We build 4U servers and need a clear plastic air shroud that leads air from the fan wall, past the processors and memory, to the exhaust fans.
One shroud has to suit several boards; we need 20,000 a year. Heights are above the board, and "centre" is the inlet's centre line.

1. Cooling: carry off 400 W with the air warming by no more than 15 K.
2. Inlet: fit over a collar 227 mm wide, top at 108 mm, corners rounded 6 mm. A 1.2 mm keeper plate stands on it, 5 mm from its rear edge, with a central window 25.5 mm wide, head at 112.5 mm, for holding the shroud.
3. Outlet: meet a holder with two 80 mm fans, 163 mm wide, top at 149 mm, 336 mm behind the keeper, its middle 17 mm from centre towards the adjustable side.
4. Clear heat sinks 72 mm high, which reach 85 mm from centre on the adjustable side and 50 mm on the fixed side.
5. Keep air from passing over two memory banks, 40 and 24 mm wide, 33.5 mm high, 30 and 78 mm from centre on the fixed side, their middles 205 mm behind the keeper. Press on them with under 1 N.
6. Adjustable side: its foot must stand 125 to 150 mm from centre, depending on the board, to within 6 mm, and hold against 20 N by hand at its upper edge. It must clear parts 25 mm high, whose places differ by board.
7. Fixed side: clear parts 38 mm high from 35 to 180 mm behind the keeper.
8. Room: 165 mm under the cover; 300 mm wide at the widest setting; 400 g at most.
9. Fit, adjust and remove without tools, with no hand force above 25 N.
10. Technicians must see the memory through it. UL 94 V-0; lasting 80 °C.
11. Cost matters a great deal: this is a cheap part.
12. The maker is a general plastics firm with moulding, thermoforming, sheet cutting, bonding and light machining, and the usual resin, sheet, foam, fastener and tooling suppliers.

# The design

**Air first, then the roof**

Carrying 400 W at a 15 K rise takes 400 / (1.2 × 1005 × 15) = 0.022 m³/s, or 22 l/s. The harder question is where that air goes. The exhaust holder is 149 mm high and the heat sinks only 72 mm. A flat roof at holder height would leave 77 mm of free room above the fins, and most of the air would take it.

So the roof drops from the inlet to a low deck and climbs again to the outlet. The board is the duct's floor. I put the lower tips of the side walls 8 mm above the board and measure z from there. The deck's top is at z = 68 and its wall is 2 mm, so its underside is 74 mm above the board, 2 mm over the tallest sink.

The empty section under the front of the deck, counted from the walls' lower tips up, is about 212 × 66 mm, which gives 1.6 m/s. Speed between the fins will be higher.

**Resting on the two fan groups**

The shroud needs no screws if the fans carry it. At the rear a flat bridge lies on the exhaust holder. The mouth is 165 mm clear at the top for a 163 mm holder. Both legs reach back beside it: a near leg cut short under the bridge's corner would end about 15 mm ahead of the holder's face and let air escape there. At the front a short lip lies on the collar, and the cheeks flare to about 229.5 mm clear at the lip's edge to locate the inlet.

The cover is too far above to hold the shroud down, so a clip in the middle of the lip does it. Its arm is 25 mm wide and 2 mm thick and passes through the keeper's window. The window's head holds it down, and a 1.5 mm barb catches behind the plate. I estimate 13 N to release it. The shroud is then eased 6 mm back by a finger pocket in the bridge and lifted out.

**One duct for several boards**

The adjustable side must cover 25 mm to within 6 mm. One fixed wall in the middle would be 12.5 mm off at the ends. Three fixed ducts would work, but need three large tools. I choose one body and two small sliding extensions, with settings at 127.5, 137.5 and 147.5 mm from centre. The worst error is then 5 mm, play aside. Two extensions, each with a wall about 110 mm long at its foot, can also be set separately.

Each extension is an L: a plate that slides on the deck and a wall that hangs from it. Rails with 3 mm lips guide the plate's edges with 0.3 mm of play. At the widest setting the front plate still has 32 mm in its rails. The rear rail by the ramp runs on as a low fence, which guides that plate over about 50 mm.

**Locking without a loose part**

A thumbscrew would hold the setting, but it is one more part to buy and lose. Instead, a tongue moulded with the body lies over each plate, and its tooth drops through one of three notches. The tongue is 51 mm long, 30 mm wide at the root and 2.5 mm thick.

The tooth must rise 3 mm, 30 mm from the root, which takes about 7 mm at the tip. With a modulus of 2300 N/mm² and a rigid root, that needs 3 × 2300 × 39 × 7.2 / 51³ = 15 N. The strain is 1.5 × 2.5 × 7.2 / 51² = 1.0%. The deck's own give lowers both. Square flanks lock the plate both ways, and 0.3 mm of preload stops rattle.

**Tabs for parts nobody can place yet**

A wall cut high enough for 25 mm parts everywhere would leak everywhere. Each wall therefore ends in six tabs at 17 mm pitch, and the installer breaks off only those in the way. What remains is 28 mm above the board.

Each tab hangs on two necks 5 mm wide, scored to 1.3 mm. At a yield stress of 60 N/mm² they fold at 2 × 5 × 1.3² / 4 × 60 / 20 = about 13 N at the tip. Bending to and fro parts them.

**Filling the room above the memory**

Between deck and modules there are 40.5 mm. A moulded rib that deep, 2 mm thick at its root with 1 degree of draft on each face, would be only 0.6 mm at its tip, and it could press hard on a module. Foam would hide the memory.

I hang two loops of 0.25 mm clear film there, 42 and 26 mm wide and centred across the banks. Film 36 and 20 mm wide would leave 2 mm open at each side of a bank; mine reaches 1 mm past each side, to cover the shroud's play. The loops reach 44.5 mm down, so the modules squeeze them by 4 mm. For the wide one, ring bending gives 4 × 126 / (0.149 × 22.1³) = 0.3 N. Past the loops the open section still gives only about 1.9 m/s.

Each loop's ends are held under the deck by two bought nylon snap rivets in 3.2 mm holes. Deck and film make 2.25 mm, within the rivet's 2.1 to 3 mm grip.

**Material and tools**

Clear flame-retardant polycarbonate suits the view, the heat and the springs. Thermoforming would give the duct a cheaper tool, but not the lipped rails, tongues or clip, which would become extra parts. At 20,000 a year injection moulding makes them with the body.

- **Body:** a two-plate tool without slides. This asks for 1 degree of draft, mouth edges that lean 3 degrees, hollow buttons, and an opening under every lip, tongue and clip. The sprue stands on a label panel 0.3 mm proud of the deck and is drilled off, which leaves a 4.5 mm dimple.
- **Extensions:** a cavity each, with one slide for the wall's outer face, its score and its slits.
- **Loops:** cut from film on a steel-rule die and bent round.

The deck's open side would be limp, so a rim 11.5 mm deep runs along it as a beam. The deck also has a row of four slots and a hollow lug.

**Putting it together**

1. Lay the body in a padded nest.
2. Hold the film ends under their holes, put in the rivets from above and push their pins home.
3. Slide each extension into its rails. A wedge on the plate lifts the tooth, which drops into the first notch; lift the tongue to push the plate fully in.
4. Tug both extensions and try the shroud in a chassis gauge.

**Check against the brief**

1. Cooling: to be tested. 22 l/s passes the open section below 2 m/s, but leaks and fin resistance decide the result.
2. Inlet: met, with at least 0.3 mm a side on the collar and 0.2 mm a side in the window.
3. Outlet: met. The bridge lies on the holder, and both legs stand 1 mm beside it at the top, where they overlap it by about 5 mm.
4. Heat sinks: met, 2 mm clear, less an estimated 0.3 mm of sag at the open edge. The lug hangs 4 mm lower than their tops, but stands 6 mm outside them.
5. Memory: met across the banks, where the loops reach 1 mm past each side and the shroud's play is under 1 mm. The 0.3 N is to be tested.
6. Adjustable side: position missed. To the 5 mm between settings come, at the rear wall's end, up to 1.5 mm of play in notch and rails, where the plate can turn a little, and up to 0.9 mm of the shroud's own, 7.4 mm in all against 6. Each plate needs four notches 6.5 mm apart instead of three, which gives 3.25 + 2.4 = about 5.7 mm. Parts are cleared by 3 mm once the tabs are off. The 20 N hold is to be tested sideways; downwards it is missed, as the edge would give 20 × 0.3 = 6 mm with only 1.7 mm free above the sinks. The rim must be deeper, its depth worked out for the deck to give at most 1 mm under 20 N on a drawn-out extension, and the extensions' shelves must drop with it.
7. Fixed side: met, the edge is 43 mm above the board.
8. Room: met. The buttons on the bridge reach 154.5 mm, the width is 265.5 mm at the widest setting, and the mass is 360 g (about 300 cm³ at 1.2 g/cm³).
9. No tools: met. Forces of about 15, 13 and 13 N for tongue, tab and clip are to be tested.
10. View: met. V-0 and 80 °C are to be tested at the thinnest sections, which are 0.6 mm at the plates' noses and 0.25 mm in the film. The nylon rivets' rating must be confirmed too.
11. Cost: not costed. Pieces, tools and assembly must be priced before release.

The weak spots come from sealing by overlap alone:

- The side walls' ends stay open. Beside the near rear leg the gap is about 21 mm at the narrowest setting and 41 mm at the widest, and 15 mm separates the two walls.
- I estimate roof slits of 20, 200 and 490 mm² at the three settings, and the four slots add about 320 mm².
- The fixed wall's high front half lets air out over the board.
- The deck's open edge gives an estimated 0.3 mm per newton, so a push of about 6 N there touches the tallest sinks.
- A broken tab cannot be put back.

**Soft deck edge**

The model below still has it. It holds up release: the rim must be right before any tool is made, as the extensions' shelves follow it. The model also still has three notches in each plate, which must be changed by then too.

design.py (build123d, millimetres) builds the pieces and their assembly, and ends with product, the parts list, where each made piece names the folder of its shop programs. Its other words: bodies: what moves as one, the first standing still; joins: how the copies of a body hold; joints: a tree, each at 0 in the pose drawn; after: joints that move first; holds_by: the pair that keeps a setting, or hand, or load; flexible: thin and springy; stops: copies that meet at the end of a range; order: each copy with the way it comes from, and how far; show: about six seconds of the product at work; comes_out: pulls right out; part_of: the larger machine; limbs: a latch, tab or flap that bends as part of its piece; yearly: how many are made in a year; spec: the ratings, loads, sizes and flows of such a product; tools: tool points with their payload.

FILE: design.py
"""Clear air shroud for a 4U server: a moulded duct, two sliding side extensions and two riveted film baffles.

x runs from the exhaust fans to the fan wall, y from the extensions to the fixed wall, z up from the tabs' tips.
"""
from math import radians, tan

from build123d import *


WALL = 2
DRAFT = 1
EDGE_R = 3  # between roof and walls
PLAY = 0.3  # of the sliding plates
PANEL_DEPTH, PANEL_R = 0.3, 3  # label panels
THROUGH = 400  # length of a cut through everything

# The chassis: the shroud lies on the rear fans and on the fan wall's collar, and the tabs' tips hang about 8 over the board
FAN, FAN_WEB, FAN_PLAY = 80, 3, 1  # 80 mm fan frames; a web parts the two rear ones
KEEPER = 1.2  # upright sheet on the collar; its window for the clip is 25.5 wide, and its head lies on the clip's arm

# Duct; its plan is given at the floor
REAR_X, FRONT_X = -8, 346
MOUTH_DRAFT = 3  # of the mouths' edges, where cavity and core shut on each other
LEAN = tan(radians(MOUTH_DRAFT))
BRIDGE_Z, DECK_Z, LIP_Z = 143, 68, 102
LEG_Y = -3.5  # near leg
REAR_MOUTH = 2 * FAN + FAN_WEB + 2 * (FAN_PLAY + WALL + BRIDGE_Z * tan(radians(DRAFT)))
WAIST_Y = -14  # near edge of the deck's front half
FAR_Y, FAR_WAIST_Y = 196, 189
SPLAY, SPLAY_DRAFT = [(20, FAR_Y), (6, LEG_Y + REAR_MOUTH)], 5  # where the far leg steps out to the far wall
PLAN_R = 6
OVERRUN = 30  # of a form past the edges to which it is trimmed
BLEND_X, FLARE_X = 250, 266  # between these the roof's edges grow to the flare's radius
PLAN = [(REAR_X - OVERRUN, LEG_Y), (150, LEG_Y), (160, WAIST_Y), (FLARE_X, WAIST_Y), (FLARE_X, FAR_WAIST_Y),
        (182, FAR_WAIST_Y), (168, FAR_Y), *SPLAY, (REAR_X - OVERRUN, LEG_Y + REAR_MOUTH)]
ROOF = [(37, BRIDGE_Z, 10), (86, DECK_Z, 10), (286, DECK_Z, 46), (324, LIP_Z, 10)]  # x, z, radius
FOOT_Z, FAR_FOOT_Z, SKIRT_Z = 24, 19, 35  # lower edges: leg and cheeks, far leg, far wall's front half
RIM_Z, RIM_END_Z = 56.5, 59.5  # lower edge of the rim, the beam that carries the deck's open side
CHEEK_FOOT = (FRONT_X - FOOT_Z * LEAN, FOOT_Z, 3)
NEAR_EDGE = [(REAR_X + FOOT_Z * LEAN, FOOT_Z, 2), (47.5, FOOT_Z, 2), (49.5, RIM_Z, 1), (266, RIM_Z, 1), (269, RIM_END_Z, 1),
             (294, RIM_END_Z, 3), (296, FOOT_Z, 3), CHEEK_FOOT]
FAR_EDGE = [(REAR_X + FAR_FOOT_Z * LEAN, FAR_FOOT_Z, 7), (30, FAR_FOOT_Z, 4), (46, 0), (112, 0), (141, 10, 6), (153, SKIRT_Z, 4),
            (314, SKIRT_Z, 10), (330, FOOT_Z, 10), CHEEK_FOOT]

# Flare: both cheeks sweep out to a mouth with round corners, which slips over the fan wall's collar
CHEEK_Y, FRONT_MOUTH, FLARE_R = -18, 237, 7
LIP_X = FRONT_X - LIP_Z * LEAN
FLARE_PLAN = [(BLEND_X, WAIST_Y), (310, WAIST_Y, 25), (326, CHEEK_Y, 25), (FRONT_X + OVERRUN, CHEEK_Y),
              (FRONT_X + OVERRUN, CHEEK_Y + FRONT_MOUTH), (335, CHEEK_Y + FRONT_MOUTH, 11), (306, FAR_WAIST_Y, 85), (BLEND_X, FAR_WAIST_Y)]

# Bridge and lip
POCKET_Y, BUTTON_PITCH = 77, 83
BUTTON_X, BUTTON_D, BUTTON_H, BUTTON_R = 11, 16, 3.5, 2.5  # hollow; they face the chassis cover
POCKET_X, POCKET_R, POCKET_DEPTH, POCKET_FLARE, POCKET_RIM_R = 32, 16, 26, 12, 4  # finger pocket
BOSS_DRAFT = 8
CLIP_X, CLIP_Y, CLIP_Z, CLIP_W, CLIP_R = 320, CHEEK_Y + FRONT_MOUTH / 2, 102.5, 25, 3  # spring arm: its root and its underside
CATCH_X = LIP_X + KEEPER + PLAY  # the barb stands behind the keeper
BARB_H, BARB_L, BARB_LAND = 1.5, 4, 0.6  # its lead-in faces the fans
CLIP_PRESS = 4.8  # degrees, about 13 N; the barb then stands 0.4 under the window's head

# Deck
DECK_PANEL, DECK_PANEL_AT = (104, 50), (172, 91)
GATE_AT = (160, 86)
PAD_D, PAD_Z, DIMPLE_D, DIMPLE_POINT = 6.5, DECK_Z + 0.9, 4.5, 118  # the gate's mark: a dimple in a low pad, where the sprue is taken off
SLOTS, SLOT, SLOT_R, SLOT_PITCH, SLOTS_AT = 4, (16, 5), 1, 51, (192, 160)
LUG, LUG_AT, LUG_H, LUG_R = (14, 8), (94, 164), 6, 2.5  # oblong lug under the ramp's foot, cored out from above

# Seats of the extensions: x of the tongue's middle, y of its root, width of the plate
REAR_SEAT, FRONT_SEAT = (119, 54, 70), (218, 48, 78)
PLATE_OFFSET, PLATE_R = 8, 4  # the plate's middle lies ahead of the tongue's
PLATE_Z = DECK_Z + WALL
RAIL_L, RAIL_LIP, RAIL_SETBACK = 41, 3, 11
RAIL_FLARE, RAIL_FLARE_L = 1.2, 3  # lead-in under each lip
SEAT_DRAFT, SHUT_OFF = 3, 1.5  # draft of the openings under tongues, lips and clip, and their margin
TONGUE_L, TONGUE_W, TONGUE_T, TIP_W, TIP_L, TIP_RISE, TIP_R = 51, 30, 2.5, 27, 7, 2.5, 8
TRACK_W, TRACK_H, TRACK_END_Y, TRACK_R = 35, 0.4, -21, 12  # raised U on which the tongue lies
TRACK_Z = PLATE_Z + TRACK_H
TONGUE_Z = TRACK_Z + PLAY  # its underside
ROOT_R = 1  # at the tongue's root
NOSE_H, NOSE_L = 0.6, 4  # the track's leading edge is a wedge that lifts the tooth
TOOTH_AT, TOOTH_L, TOOTH_W, TOOTH_H, TOOTH_CHAMFER = 30, 2.5, 18, 3.3, 1.6
PRELOAD = 0.3  # the tongue is drawn as moulded: a shoulder behind the tooth presses so far into the track
NOTCHES, NOTCH_PITCH = 3, 10
LATCH_LIFT = 6.5
GRIP_L, GRIP_W, GRIP_H, GRIP_PITCH, GRIP_AT = 15, 1.4, 0.8, 5, 61
# Bays: the deck runs on under each extension's roof, and keeps the duct shut when that is drawn out (x from, x to, the rim's y)
BAYS, BAY_Y = [(51, 148, LEG_Y), (200, 264, WAIST_Y)], -23.3

# Extensions; top: the roof along the wall (x, z, radius), hem: the wall's ends and lower edge
SIDE_Y, SIDE_R = -27, 2.5  # outer face at the tabs' tips
SHELF_Z, END_SHELF_Z = RIM_Z - 0.5, RIM_END_Z - 0.5
FLAP_L = 22  # flaps: the shelves run on under the rim, and still reach it at the widest notch (x from, x to, z)
TABS, TAB_PITCH, TAB_H, TAB_R, SLIT = 6, 17, 19.5, 1, 1.2
NECK_W, NECK_H, NECK_PITCH, SCORE_DEPTH = 5, 1.5, 8, 0.7
HEM_Z = TAB_H + NECK_H
REAR_SIDE = dict(
    seat=REAR_SEAT, inner_y=-3, tabs_x=109.5, panel=(88, 32), panel_at=(108, 41), flaps=[],
    top=[(42, -OVERRUN), (47.5, PLATE_Z, 3), (79, PLATE_Z, 1), (81, 79, 3), (97, PLATE_Z, 4), (170, PLATE_Z), (176, -OVERRUN)],
    hem=[(40, SHELF_Z), (54, SHELF_Z, 1), (54, HEM_Z, 1), (162, HEM_Z, 1)])
FRONT_SIDE = dict(
    seat=FRONT_SEAT, inner_y=-13.5, tabs_x=234, panel=(90, 24), panel_at=(232, 38),
    flaps=[(177, 186, SHELF_Z), (270.5, 288, END_SHELF_Z)],
    top=[(165, -OVERRUN), (170, SHELF_Z), (196, SHELF_Z, 3), (197, PLATE_Z, 4), (267, PLATE_Z, 4), (268, END_SHELF_Z, 2),
         (296, END_SHELF_Z), (301, -OVERRUN)],
    hem=[(177, HEM_Z, 1), (288, HEM_Z, 1)])

# Film baffles: closed loops that fill the room over the memory modules, and give way on them
FILM, LOOP_R = 0.25, 22
WIDE_AT, WIDE_W = (131, 130.5), 42
NARROW_AT, NARROW_W = (144, 178.5), 26
LAP_L, LAP_ANGLE, LAP_GAP = 10, 30, 1  # the strip's ends are half as wide, and pass each other at the top
RIVET_X, RIVET_HOLE_D = 5, 3.2  # a nylon snap rivet, pushed in from above, holds each end to the deck
RIVET_D, RIVET_L, RIVET_HEAD_D, RIVET_HEAD_H = 3, 4.5, 6.4, 1.6  # the push-pin kind, for a grip of 2.1 to 3
RIVET_PIN_D, RIVET_SPREAD_D, RIVET_LEG, RIVET_SLIT = 1.5, 4, 0.6, 0.6


def outline(points):
    """A face through (x, y) or (x, y, corner radius) points."""
    with BuildSketch(mode=Mode.PRIVATE) as sketch:
        with BuildLine():
            Polyline([p[:2] for p in points], close=True)
        make_face()
        for x, y, *radius in points:
            if radius:
                fillet(sketch.vertices().sort_by_distance((x, y))[0], *radius)
    return sketch.sketch


def roof_edges(form):
    """The edges between a form's roof and its walls."""
    edges = [edge for face in form.faces() if face.normal_at().Z > 0.3 for edge in face.edges()]
    return [edge for edge in edges if edges.count(edge) == 1]


def post(x, y, size, z, top, slope=SEAT_DRAFT, radius=0):
    """A drafted block from the floor to top, which has that size at the height z."""
    with BuildPart() as block:
        with BuildSketch(), Locations((x, y)):
            Rectangle(*(side + 2 * z * tan(radians(slope)) for side in size))
        extrude(amount=top, taper=slope)
        if radius:
            fillet(block.edges().filter_by(lambda e: abs(e.tangent_at().Z) > 0.9), radius)
    return block.part


def pocket_form(inset):
    """The finger pocket: a trough with a round end, which runs out through the ramp."""
    radius, rise = POCKET_R + inset, POCKET_DEPTH
    with BuildPart() as pocket:
        with BuildSketch(Plane.YZ) as half:
            with BuildLine():
                bowl = CenterArc((0, 0), radius, -90, 90 - POCKET_FLARE)
                flank = PolarLine(bowl @ 1, rise, 90 - POCKET_FLARE)
                Polyline(flank @ 1, (0, (flank @ 1).Y), bowl @ 0)
            make_face()
        revolve(axis=Axis.Z, revolution_arc=180)
        with BuildSketch(Plane.YZ):
            add(half.sketch_local)
            mirror(about=Plane.YZ)
        extrude(amount=2 * POCKET_X)
    return Pos(POCKET_X, POCKET_Y, BRIDGE_Z - POCKET_DEPTH + POCKET_R) * pocket.part


def roof_form(inset):
    """All that lies under bridge, ramps, deck and lip."""
    with BuildPart() as roof:
        with BuildSketch(Plane.XZ):
            back, ahead = REAR_X - 2 * OVERRUN, FRONT_X + 2 * OVERRUN
            add(outline([(back, -OVERRUN), (back, BRIDGE_Z), *ROOF, (ahead, LIP_Z), (ahead, -OVERRUN)]))
            offset(amount=-inset)
        extrude(amount=THROUGH, both=True)
    return roof.part


def flare_form(inset):
    """The flare as a solid: its outside, or with inset = WALL the room within it."""
    with BuildPart() as flare:
        with BuildSketch():
            add(outline(FLARE_PLAN))
            offset(amount=-inset, kind=Kind.TANGENT)
        extrude(amount=LIP_Z + WALL)
        draft(flare.faces().filter_by(Plane.XY, reverse=True), Plane.XY, DRAFT)
        add(roof_form(inset), mode=Mode.INTERSECT)
        fillet(roof_edges(flare), FLARE_R - inset)
        split(bisect_by=Plane.YZ.offset(FLARE_X))
    return flare.part


def duct_form(inset):
    """The duct as a solid: its outside, or with inset = WALL the room within it."""
    with BuildPart() as form:
        with BuildSketch():
            add(outline(PLAN))
            offset(amount=-inset, kind=Kind.TANGENT)
        extrude(amount=BRIDGE_Z + WALL)
        draft(form.faces().filter_by(Plane.XY, reverse=True), Plane.XY, DRAFT)
        draft(form.faces().sort_by_distance((Vector(SPLAY[0]) + SPLAY[1]) / 2 + (0, 0, FOOT_Z))[0], Plane.XY, SPLAY_DRAFT)
        corners = form.edges().filter_by(lambda e: abs(e.tangent_at().Z) > 0.9)
        hollow = corners.filter_by(lambda e: e.is_interior)
        fillet(corners - hollow, PLAN_R - inset)
        fillet(hollow, PLAN_R + inset)
        add(roof_form(inset), mode=Mode.INTERSECT)
        fillet(roof_edges(form), EDGE_R - inset)
        # flare, and the blend that leads to it, whose deck and walls stay plane
        split(bisect_by=Plane.YZ.offset(BLEND_X), keep=Keep.BOTTOM)
        flare = flare_form(inset)
        blend = Solid.make_loft([flare.faces().sort_by(Axis.X)[0].wire(), form.faces().sort_by(Axis.X)[-1].wire()], ruled=True)
        add([Solid(Shell([Face(face.wire()) if face.is_planar else face for face in blend.faces()])), flare])
        add(pocket_form(inset), mode=Mode.SUBTRACT)
        fillet(form.edges(Select.NEW), POCKET_RIM_R - inset)
        # buttons
        with BuildSketch(Plane.XY.offset(BRIDGE_Z - WALL)), Locations((BUTTON_X, POCKET_Y)), GridLocations(0, BUTTON_PITCH, 1, 2):
            Circle(BUTTON_D / 2 - inset)
        extrude(amount=WALL + BUTTON_H - inset, taper=BOSS_DRAFT)
        fillet(form.edges().group_by(Axis.Z)[-1], BUTTON_R - inset)
    return form.part


def mouths():
    """All that lies between the two mouths."""
    with BuildPart() as between:
        with BuildSketch():
            near, far = CHEEK_Y - OVERRUN, FAR_Y + 2 * OVERRUN
            add(outline([(REAR_X, near), (FRONT_X, near), (FRONT_X, far), (REAR_X, far)]))
        extrude(amount=BRIDGE_Z + 2 * BUTTON_H, taper=MOUTH_DRAFT)
    return between.part


def under_edge(edge, way):
    """All that lies under the lower edge of the near side (way = 1) or the far side (way = -1)."""
    first, last = edge[0][0] - 1, edge[-1][0] + 1
    with BuildPart() as under:
        with BuildSketch(Plane.XZ.offset(-POCKET_Y)):
            add(outline([(first - OVERRUN, -1), (first - OVERRUN, DECK_Z), (first, DECK_Z), *edge,
                         (last, DECK_Z), (last + OVERRUN, DECK_Z), (last + OVERRUN, -1)]))
        extrude(amount=way * THROUGH)
    return under.part


def bay(start, end, rim, inset):
    """A bay as a solid: its outside, which reaches into the duct, or with inset = WALL the room between its wall and the rim."""
    back = rim + (DECK_Z * tan(radians(DRAFT)) - PLAY if inset else OVERRUN)
    front, top = BAY_Y + inset, DECK_Z - inset
    with BuildPart() as block:
        add(post((start + end) / 2, (front + back) / 2, (end - start - 2 * inset, back - front), top, top, DRAFT))
        fillet(block.edges() - block.faces().sort_by(Axis.Z)[0].edges(), SIDE_R - inset)
    return block.part


def outer_form():
    """The duct between its mouths, with the bays, all solid down to the floor."""
    with BuildPart() as form:
        add(duct_form(0))
        add(mouths(), mode=Mode.INTERSECT)
        add([bay(*place, 0) for place in BAYS])
    return form.part


def clip():
    """The clip's arm, which rises from the ramp, and its barb, solid down to the deck's height."""
    back, top, tip = CLIP_X - WALL, CLIP_Z + WALL, CATCH_X + BARB_L
    with BuildPart() as block:
        add(post(tip - OVERRUN, CLIP_Y, (2 * OVERRUN, CLIP_W), top, top + 2 * BARB_H, DRAFT, CLIP_R))
        with BuildSketch(Plane.XZ):
            add(outline([(back - 1, DECK_Z), (back, top, CLIP_R + WALL), (CATCH_X, top), (CATCH_X, top + BARB_H),
                         (CATCH_X + BARB_LAND, top + BARB_H), (tip + PLAY, top - WALL / 2), (tip + PLAY, DECK_Z)]))
        extrude(amount=THROUGH, both=True, mode=Mode.INTERSECT)
    return block.part


def clip_room():
    """The opening in ramp and lip under the clip, up to its underside."""
    reach = CATCH_X + BARB_L + SHUT_OFF - CLIP_X
    with BuildPart() as room:
        add(post(CLIP_X + reach / 2, CLIP_Y, (reach, CLIP_W + 2 * SHUT_OFF), CLIP_Z, CLIP_Z))
        fillet(room.edges().sort_by_distance((CLIP_X, CLIP_Y, CLIP_Z))[0], CLIP_R)
    return room.part


def rail_places(seat):
    """For each rail: the x of the plate's edge, the way to the plate's middle, and the rail's y."""
    x, root, width = seat
    return [(x + PLATE_OFFSET - way * width / 2, way, root - RAIL_SETBACK - RAIL_L / 2) for way in (1, -1)]


def seat_room(seat):
    """The openings in the deck under the tongue and the rails' lips, up to their undersides."""
    x, root, _ = seat
    tip, reach = root - TONGUE_L, TONGUE_L + SHUT_OFF
    with BuildPart() as room:
        add(post(x, root - reach / 2, (TONGUE_W + 2 * SHUT_OFF, reach), TONGUE_Z, TONGUE_Z + 2 * TIP_RISE))
        with BuildSketch(Plane.YZ):
            add(outline([(root + OVERRUN, 0), (root + OVERRUN, TONGUE_Z), (tip + TIP_L, TONGUE_Z, TIP_R), (tip, TONGUE_Z + TIP_RISE),
                         (tip - OVERRUN, TONGUE_Z + TIP_RISE), (tip - OVERRUN, 0)]))
        extrude(amount=THROUGH, mode=Mode.INTERSECT)
        fillet(room.edges().sort_by_distance((x, root, TONGUE_Z))[0], ROOT_R)
        for edge, way, y in rail_places(seat):
            lip, entry = PLATE_Z + PLAY, y - RAIL_L / 2
            with BuildPart():
                add(post(edge + way * (RAIL_LIP + PLAY) / 2, y, (RAIL_LIP + 3 * PLAY, RAIL_L + 1), lip, lip + 2 * RAIL_FLARE))
                with BuildSketch(Plane.YZ):
                    add(outline([(root, 0), (root, lip), (entry + RAIL_FLARE_L, lip), (entry, lip + RAIL_FLARE),
                                 (entry - OVERRUN, lip + RAIL_FLARE), (entry - OVERRUN, 0)]))
                extrude(amount=THROUGH, mode=Mode.INTERSECT)
    return room.part


def rivet_places(width):
    """A baffle's two rivets, from the top of its loop."""
    return [(way * RIVET_X, -way * (width + LAP_GAP) / 4) for way in (1, -1)]


def rivets():
    """The four rivets' places on the deck."""
    return [Pos(*at, DECK_Z) * Pos(*place) for at, width in ((WIDE_AT, WIDE_W), (NARROW_AT, NARROW_W)) for place in rivet_places(width)]


def lug(inset):
    """The lug as a solid: its outside, or with inset = WALL the hollow within it."""
    with BuildPart() as block:
        with BuildSketch(Plane.XY.offset(DECK_Z)), Locations(LUG_AT):
            SlotOverall(*(side - 2 * inset for side in LUG), rotation=90)
        extrude(amount=inset - WALL - LUG_H, taper=SEAT_DRAFT)
        fillet(block.edges().group_by(Axis.Z)[0], LUG_R - inset)
    return block.part


def tongue(x, root):
    """The spring tongue with its upturned tip, solid down to the deck."""
    tip, top, back, heel = root - TONGUE_L, TONGUE_Z + TONGUE_T, root + TONGUE_T, root + 2 * TONGUE_T
    with BuildPart() as block:
        with BuildSketch(Plane.XY.offset(DECK_Z - 1)), Locations((x, 0)):
            add(outline([(-TIP_W / 2, tip - PLAY, WALL), (TIP_W / 2, tip - PLAY, WALL), (TONGUE_W / 2, heel + 1), (-TONGUE_W / 2, heel + 1)]))
        extrude(amount=top + 2 * TIP_RISE - DECK_Z, taper=DRAFT)
        with BuildSketch(Plane.YZ):
            add(outline([(heel, 0), (heel, DECK_Z), (back + PLAY, DECK_Z, ROOT_R), (back, top, TONGUE_T),
                         (tip + TIP_L + 0.5, top, TIP_R - TONGUE_T), (tip + 1, top + TIP_RISE - PLAY), (tip, TONGUE_Z + TIP_RISE), (tip, 0)]))
        extrude(amount=THROUGH, mode=Mode.INTERSECT)
    return block.part


def rail(edge, way, y):
    """A guide rail, whose lip reaches over the plate's edge, solid down to the deck."""
    with BuildPart() as block:
        with BuildSketch(Plane.XY.offset(DECK_Z - 1)), Locations((edge + way * (RAIL_LIP - WALL - PLAY) / 2, y)):
            Rectangle(RAIL_LIP + WALL + PLAY, RAIL_L)
        extrude(amount=2 * WALL + PLAY + 1, taper=DRAFT)
        fillet(block.edges().group_by(Axis.Z)[-1].sort_by(Axis((0, 0, 0), (way, 0, 0)))[0], WALL)
    return block.part

def make_body():
    with BuildPart() as body:
        add([outer_form(), clip()])
        add([duct_form(WALL), clip_room(), *(bay(*place, WALL) for place in BAYS)], mode=Mode.SUBTRACT)
        add([under_edge(NEAR_EDGE, 1), under_edge(FAR_EDGE, -1)], mode=Mode.SUBTRACT)
        # fence: the rail by the ramp runs on over the bay, so that a push on the long wall can't cock the plate
        edge, _, y = rail_places(REAR_SEAT)[0]
        with BuildSketch(Plane.XY.offset(DECK_Z)), Locations((edge - PLAY, y)):
            Rectangle(WALL - PLAY, y - BAY_Y - SIDE_R, align=Align.MAX)
        extrude(amount=WALL - PLAY)
        for seat in (REAR_SEAT, FRONT_SEAT):
            x, root, _ = seat
            add(tongue(x, root))
            for edge, way, y in rail_places(seat):
                add(rail(edge, way, y))
            add(seat_room(seat), mode=Mode.SUBTRACT)
            # tooth: its square flanks lock the plate both ways
            shoulder = -PLAY - PRELOAD
            with BuildSketch(Plane.YZ.offset(x)), Locations((root - TOOTH_AT, TONGUE_Z)):
                add(outline([(TOOTH_L, 0), (-TOOTH_L, 0), (-TOOTH_L, TOOTH_CHAMFER - TOOTH_H), (TOOTH_CHAMFER - TOOTH_L, -TOOTH_H),
                             (0, -TOOTH_H), (0, shoulder), (TOOTH_L, shoulder)]))
            extrude(amount=TOOTH_W / 2, both=True)
        add(lug(0))
        add(lug(WALL), mode=Mode.SUBTRACT)
        # row of slots, and holes for the rivets
        with BuildSketch(Plane.XY.offset(DECK_Z)), Locations(SLOTS_AT), GridLocations(SLOT_PITCH, 0, SLOTS, 1):
            RectangleRounded(*SLOT, SLOT_R)
        extrude(amount=2 * WALL, both=True, mode=Mode.SUBTRACT)
        with Locations(*rivets()):
            Hole(RIVET_HOLE_D / 2, WALL)
        # raised label panel, which also leads the melt away from the gate, and the gate's mark
        with BuildSketch(Plane.XY.offset(DECK_Z)), Locations(DECK_PANEL_AT):
            RectangleRounded(*DECK_PANEL, PANEL_R)
        extrude(amount=PANEL_DEPTH)
        with BuildSketch(Plane.XY.offset(DECK_Z)), Locations(GATE_AT):
            Circle(PAD_D / 2)
        extrude(amount=PAD_Z - DECK_Z, taper=BOSS_DRAFT)
        with Locations((*GATE_AT, PAD_Z)):
            Cone(0, DIMPLE_D / 2, DIMPLE_D / 2 / tan(radians(DIMPLE_POINT / 2)), align=(Align.CENTER, Align.CENTER, Align.MAX), mode=Mode.SUBTRACT)
    return body.part

def side_plane(inset=0):
    """The outer face of an extension's wall, or a plane so far within it."""
    return Plane((0, SIDE_Y, 0), x_dir=(1, 0, 0), z_dir=(0, -1, tan(radians(DRAFT)))).offset(-inset)


def inner_plane(side):
    """Where an extension's ledges end beside the body; it faces the body."""
    return Plane((0, side["inner_y"], PLATE_Z), x_dir=(1, 0, 0), z_dir=(0, 1, -tan(radians(SEAT_DRAFT))))


def side_form(side, inset):
    """An extension's roof and wall as a solid: its outside, or with inset = WALL the room within it."""
    with BuildPart() as form:
        with BuildSketch(Plane.XZ):
            add(outline(side["top"]))
            offset(amount=-inset)
        extrude(amount=THROUGH, both=True)
        split(bisect_by=side_plane(inset), keep=Keep.BOTTOM)
        wall = form.faces().sort_by(Axis.Y)[0]
        ends = wall.edges().filter_by(lambda e: abs(e.tangent_at().X) < 1e-6 or e.bounding_box().max.Z < 0)
        fillet(wall.edges() - ends, SIDE_R - inset)
    return form.part


def make_extension(side):
    (x, root, width), hem = side["seat"], side["hem"]
    with BuildPart() as extension:
        add(side_form(side, 0))
        add(side_form(side, WALL), mode=Mode.SUBTRACT)
        split(bisect_by=inner_plane(side), keep=Keep.BOTTOM)
        # wall, with tabs that hang on two necks each
        with BuildSketch(Plane.XZ):
            add(outline([*hem, (hem[-1][0], LIP_Z), (hem[0][0], LIP_Z)]))
            with Locations((side["tabs_x"], 0)), GridLocations(TAB_PITCH, 0, TABS, 1):
                RectangleRounded(TAB_PITCH - SLIT, TAB_H, TAB_R, align=(Align.CENTER, Align.MIN))
                with Locations((0, TAB_H + NECK_H / 2)), GridLocations(NECK_PITCH, 0, 2, 1):
                    Rectangle(NECK_W, NECK_H)
        extrude(amount=THROUGH, both=True, mode=Mode.INTERSECT)
        # score across the necks, and label panel
        with BuildSketch(Plane.YZ), Locations((SIDE_Y + HEM_Z * tan(radians(DRAFT)), TAB_H + NECK_H / 2)):
            add(outline([(-SCORE_DEPTH, -NECK_H * 0.8), (SCORE_DEPTH, 0), (-SCORE_DEPTH, NECK_H * 0.8)]))
        extrude(amount=THROUGH, mode=Mode.SUBTRACT)
        with BuildSketch(side_plane()), Locations(side["panel_at"]):
            RectangleRounded(*side["panel"], PANEL_R)
        extrude(amount=-PANEL_DEPTH, mode=Mode.SUBTRACT)
        # plate that lies on the deck, and flaps
        with BuildPart():
            with BuildSketch(Plane.XY.offset(DECK_Z)), Locations((x + PLATE_OFFSET, root)):
                RectangleRounded(width, root - SIDE_Y, PLATE_R, align=(Align.CENTER, Align.MAX))
            extrude(amount=WALL)
            for start, end, z in side["flaps"]:
                with BuildSketch(Plane.XY.offset(z)), Locations((start, side["inner_y"])):
                    RectangleRounded(end - start, 2 * FLAP_L, EDGE_R, align=(Align.MIN, Align.CENTER))
                extrude(amount=-WALL)
            split(bisect_by=inner_plane(side), keep=Keep.TOP)
        # track, and its nose
        with BuildSketch(Plane.XY.offset(PLATE_Z)), Locations((x, 0)):
            half = TRACK_W / 2
            add(outline([(-half, TRACK_END_Y, TRACK_R), (half, TRACK_END_Y, TRACK_R), (half, root), (-half, root)]))
        extrude(amount=TRACK_H)
        with BuildSketch(Plane.YZ.offset(x)):
            add(outline([(root, DECK_Z + NOSE_H), (root, TRACK_Z), (root - NOSE_L, TRACK_Z)]))
        extrude(amount=half, both=True, mode=Mode.SUBTRACT)
        # thumb ribs
        with BuildSketch(Plane.XY.offset(TRACK_Z)), Locations((x, root - GRIP_AT)), GridLocations(0, GRIP_PITCH, 1, 2):
            SlotOverall(GRIP_L, GRIP_W)
        extrude(amount=GRIP_H, taper=BOSS_DRAFT)
        # a notch through the plate for each width
        with BuildSketch(Plane.XY.offset(TRACK_Z)), Locations(*[(x, root - TOOTH_AT - TOOTH_L / 2 + k * NOTCH_PITCH) for k in range(NOTCHES)]):
            RectangleRounded(TOOTH_W + 2 * SHUT_OFF, TOOTH_L + 2 * PLAY, ROOT_R)
        extrude(amount=DECK_Z - TRACK_Z, mode=Mode.SUBTRACT)
    return extension.part


def make_rear_extension():
    return make_extension(REAR_SIDE)


def make_front_extension():
    return make_extension(FRONT_SIDE)


def make_baffle(width):
    """A strip of film in one full turn, with a flat lap at each end; the laps' top lies at z = 0."""
    axis, lap_w = Axis((0, 0, -LOOP_R - FILM), (0, -1, 0)), (width - LAP_GAP) / 2
    with BuildPart() as baffle:
        with BuildSketch(Plane.YZ, mode=Mode.PRIVATE) as strip:
            Rectangle(width, FILM, align=(Align.CENTER, Align.MAX))
        revolve(strip.sketch.face().rotate(axis, LAP_ANGLE), axis, 360 - 2 * LAP_ANGLE)
        for way, (_, y) in zip((1, -1), rivet_places(width)):
            with BuildSketch(Plane.YZ, mode=Mode.PRIVATE) as end, Locations((y, 0)):
                Rectangle(lap_w, FILM, align=(Align.CENTER, Align.MAX))
            revolve(end.sketch.face(), axis, way * LAP_ANGLE)
            extrude(end.sketch.face(), way * LAP_L)
        with BuildSketch(), Locations(*rivet_places(width)):
            Circle(RIVET_HOLE_D / 2)
        extrude(amount=-FILM, mode=Mode.SUBTRACT)
    return baffle.part


def make_wide_baffle():
    return make_baffle(WIDE_W)


def make_narrow_baffle():
    return make_baffle(NARROW_W)


def make_snap_rivet():
    """Bought, and drawn as set, with its head on z = 0. The shank goes in closed; its pin then spreads the legs under deck and film."""
    grip, r, pin = WALL + FILM, RIVET_D / 2, RIVET_PIN_D / 2
    knee = (grip + RIVET_L) / 2
    with BuildPart() as rivet:
        with BuildSketch(Plane.XZ):
            add(outline([(0, RIVET_HEAD_H), (RIVET_HEAD_D / 2, RIVET_HEAD_H, RIVET_HEAD_H - PLAY), (RIVET_HEAD_D / 2, 0), (r, 0),
                         (RIVET_HOLE_D / 2, -grip), (RIVET_SPREAD_D / 2, -knee), (r, -RIVET_L), (0, -RIVET_L)]))
            # the legs stand off the pin, and bear on it with their tips
            add(outline([(pin, 0), (r - RIVET_LEG, 0), (RIVET_HOLE_D / 2 - RIVET_LEG, -grip), (RIVET_SPREAD_D / 2 - RIVET_LEG, -knee),
                         (pin, PLAY - RIVET_L)]), mode=Mode.SUBTRACT)
        revolve(axis=Axis.Z)
        # the slits between the four legs
        with BuildSketch():
            Rectangle(RIVET_HEAD_D, RIVET_SLIT)
            Rectangle(RIVET_SLIT, RIVET_HEAD_D)
            Circle(pin, mode=Mode.SUBTRACT)
        extrude(amount=-RIVET_L, mode=Mode.SUBTRACT)
    return rivet.part


if __name__ == "__main__":
    snap_rivet = make_snap_rivet()
    assembly = Compound(children=[
        Location() * make_body(),  # Body-1
        Location() * make_rear_extension(),  # Rear extension-1
        Location() * make_front_extension(),  # Front extension-1
        Location((*WIDE_AT, DECK_Z - WALL)) * make_wide_baffle(),  # Wide baffle-1
        Location((*NARROW_AT, DECK_Z - WALL)) * make_narrow_baffle(),  # Narrow baffle-1
        *[place * snap_rivet for place in rivets()],  # Snap rivet
    ])

TRAVEL = (NOTCHES - 1) * NOTCH_PITCH
SEATS = {"rear": ("Rear extension-1", *REAR_SEAT), "front": ("Front extension-1", *FRONT_SEAT)}
RIVETED = {"Snap rivet-1": "Wide baffle-1", "Snap rivet-2": "Wide baffle-1", "Snap rivet-3": "Narrow baffle-1", "Snap rivet-4": "Narrow baffle-1"}

product = {
    "name": "Server air shroud",
    "yearly": 20000,
    "part_of": "4U server chassis",
    "pieces": {
        "Body": {"folder": "body", "material": "PC V0", "finish": "clear"},
        "Rear extension": {"folder": "rear_extension", "material": "PC V0", "finish": "clear"},
        "Front extension": {"folder": "front_extension", "material": "PC V0", "finish": "clear"},
        "Wide baffle": {"folder": "wide_baffle", "material": "PC V0", "finish": "clear", "flexible": True},
        "Narrow baffle": {"folder": "narrow_baffle", "material": "PC V0", "finish": "clear", "flexible": True},
        "Snap rivet": {"bought": "nylon snap rivet 3 x 4.5 with push pin, natural, for a 3.2 hole and a grip of 2.1 to 3", "material": "PA6",
                       "finish": "#dcdac8 plastic", "grams": 0.1, "flexible": True},
    },
    "bodies": {"duct": ["Body-1", "Wide baffle-1", "Narrow baffle-1", *RIVETED], **{f"{end} side": [copy] for end, (copy, *_) in SEATS.items()}},
    "joins": [[rivet, copy, "snap"] for rivet, baffle in RIVETED.items() for copy in ("Body-1", baffle)],
    "limbs": [*({"name": f"{end} latch", "of": "Body-1", "at": [x, root, TONGUE_Z + TONGUE_T / 2], "axis": [-1, 0, 0], "range": [0, LATCH_LIFT],
                 "box": [[x - TONGUE_W / 2 - 1, root - TONGUE_L - 1, DECK_Z - 1], [x + TONGUE_W / 2 + 1, root - ROOT_R, PLATE_Z + 4 * TIP_RISE]]}
                for end, (_, x, root, _) in SEATS.items()),
              {"name": "clip", "of": "Body-1", "at": [CLIP_X - WALL / 2, CLIP_Y, LIP_Z - WALL], "axis": [0, 1, 0], "range": [0, CLIP_PRESS],
               "box": [[CLIP_X - WALL - 1, CLIP_Y - CLIP_W / 2 - 1, LIP_Z - WALL], [CATCH_X + BARB_L + 1, CLIP_Y + CLIP_W / 2 + 1, CLIP_Z + 3 * WALL]]}],
    # A plate is locked both ways in each of its three notches, and leaves its rails at the end of the range
    "joints": [{"name": f"{end} width", "type": "slide", "on": "duct", "moves": f"{end} side", "at": [x, root, DECK_Z], "axis": [0, -1, 0],
                "range": [0, RAIL_L + RAIL_SETBACK], "after": {f"{end} latch": LATCH_LIFT}, "comes_out": True, "holds_by": [f"{end} latch", copy]}
               for end, (copy, x, root, _) in SEATS.items()],
    "stops": [{"joint": f"{end} width", "at": 0, "between": [copy, "Body-1"]} for end, (copy, *_) in SEATS.items()],
    "order": [
        {"put": ["Body-1"]},
        {"put": ["Wide baffle-1", "Narrow baffle-1"], "from": [0, 0, -1], "travel": DECK_Z},
        {"put": list(RIVETED), "from": [0, 0, 1], "travel": 2 * RIVET_L},
        {"put": ["Rear extension-1", "Front extension-1"], "from": [0, -1, 0], "travel": 3 * TRAVEL},
    ],
    "show": [{"move": move, "seconds": seconds} for move, seconds in (
        ({"rear latch": LATCH_LIFT}, 0.4), ({"rear width": TRAVEL}, 1), ({"rear latch": 0}, 0.3),
        ({"front latch": LATCH_LIFT}, 0.4), ({"front width": TRAVEL}, 1), ({"front latch": 0}, 0.6),
        ({"rear latch": LATCH_LIFT, "front latch": LATCH_LIFT}, 0.4), ({"rear width": 0, "front width": 0}, 1.4),
        ({"rear latch": 0, "front latch": 0}, 0.3), ({"clip": CLIP_PRESS}, 0.4), ({"clip": 0}, 0.3))],
    "spec": {
        "size": [353, 245.5, BRIDGE_Z + BUTTON_H], "grams": 360,
        "mates": [],  # the rear mouth takes 80 mm fan frames, but no fan is screwed to it; collar and keeper are the chassis maker's own
        "swap": {"pull": [0, 0, 1], "grip": "Body-1", "release": "clip", "tools": False},  # with the clip pressed it is first eased 6 back, off the collar
        "air": {"in": [1, 0, 0], "watts": 400, "rise": 15},
    },
}
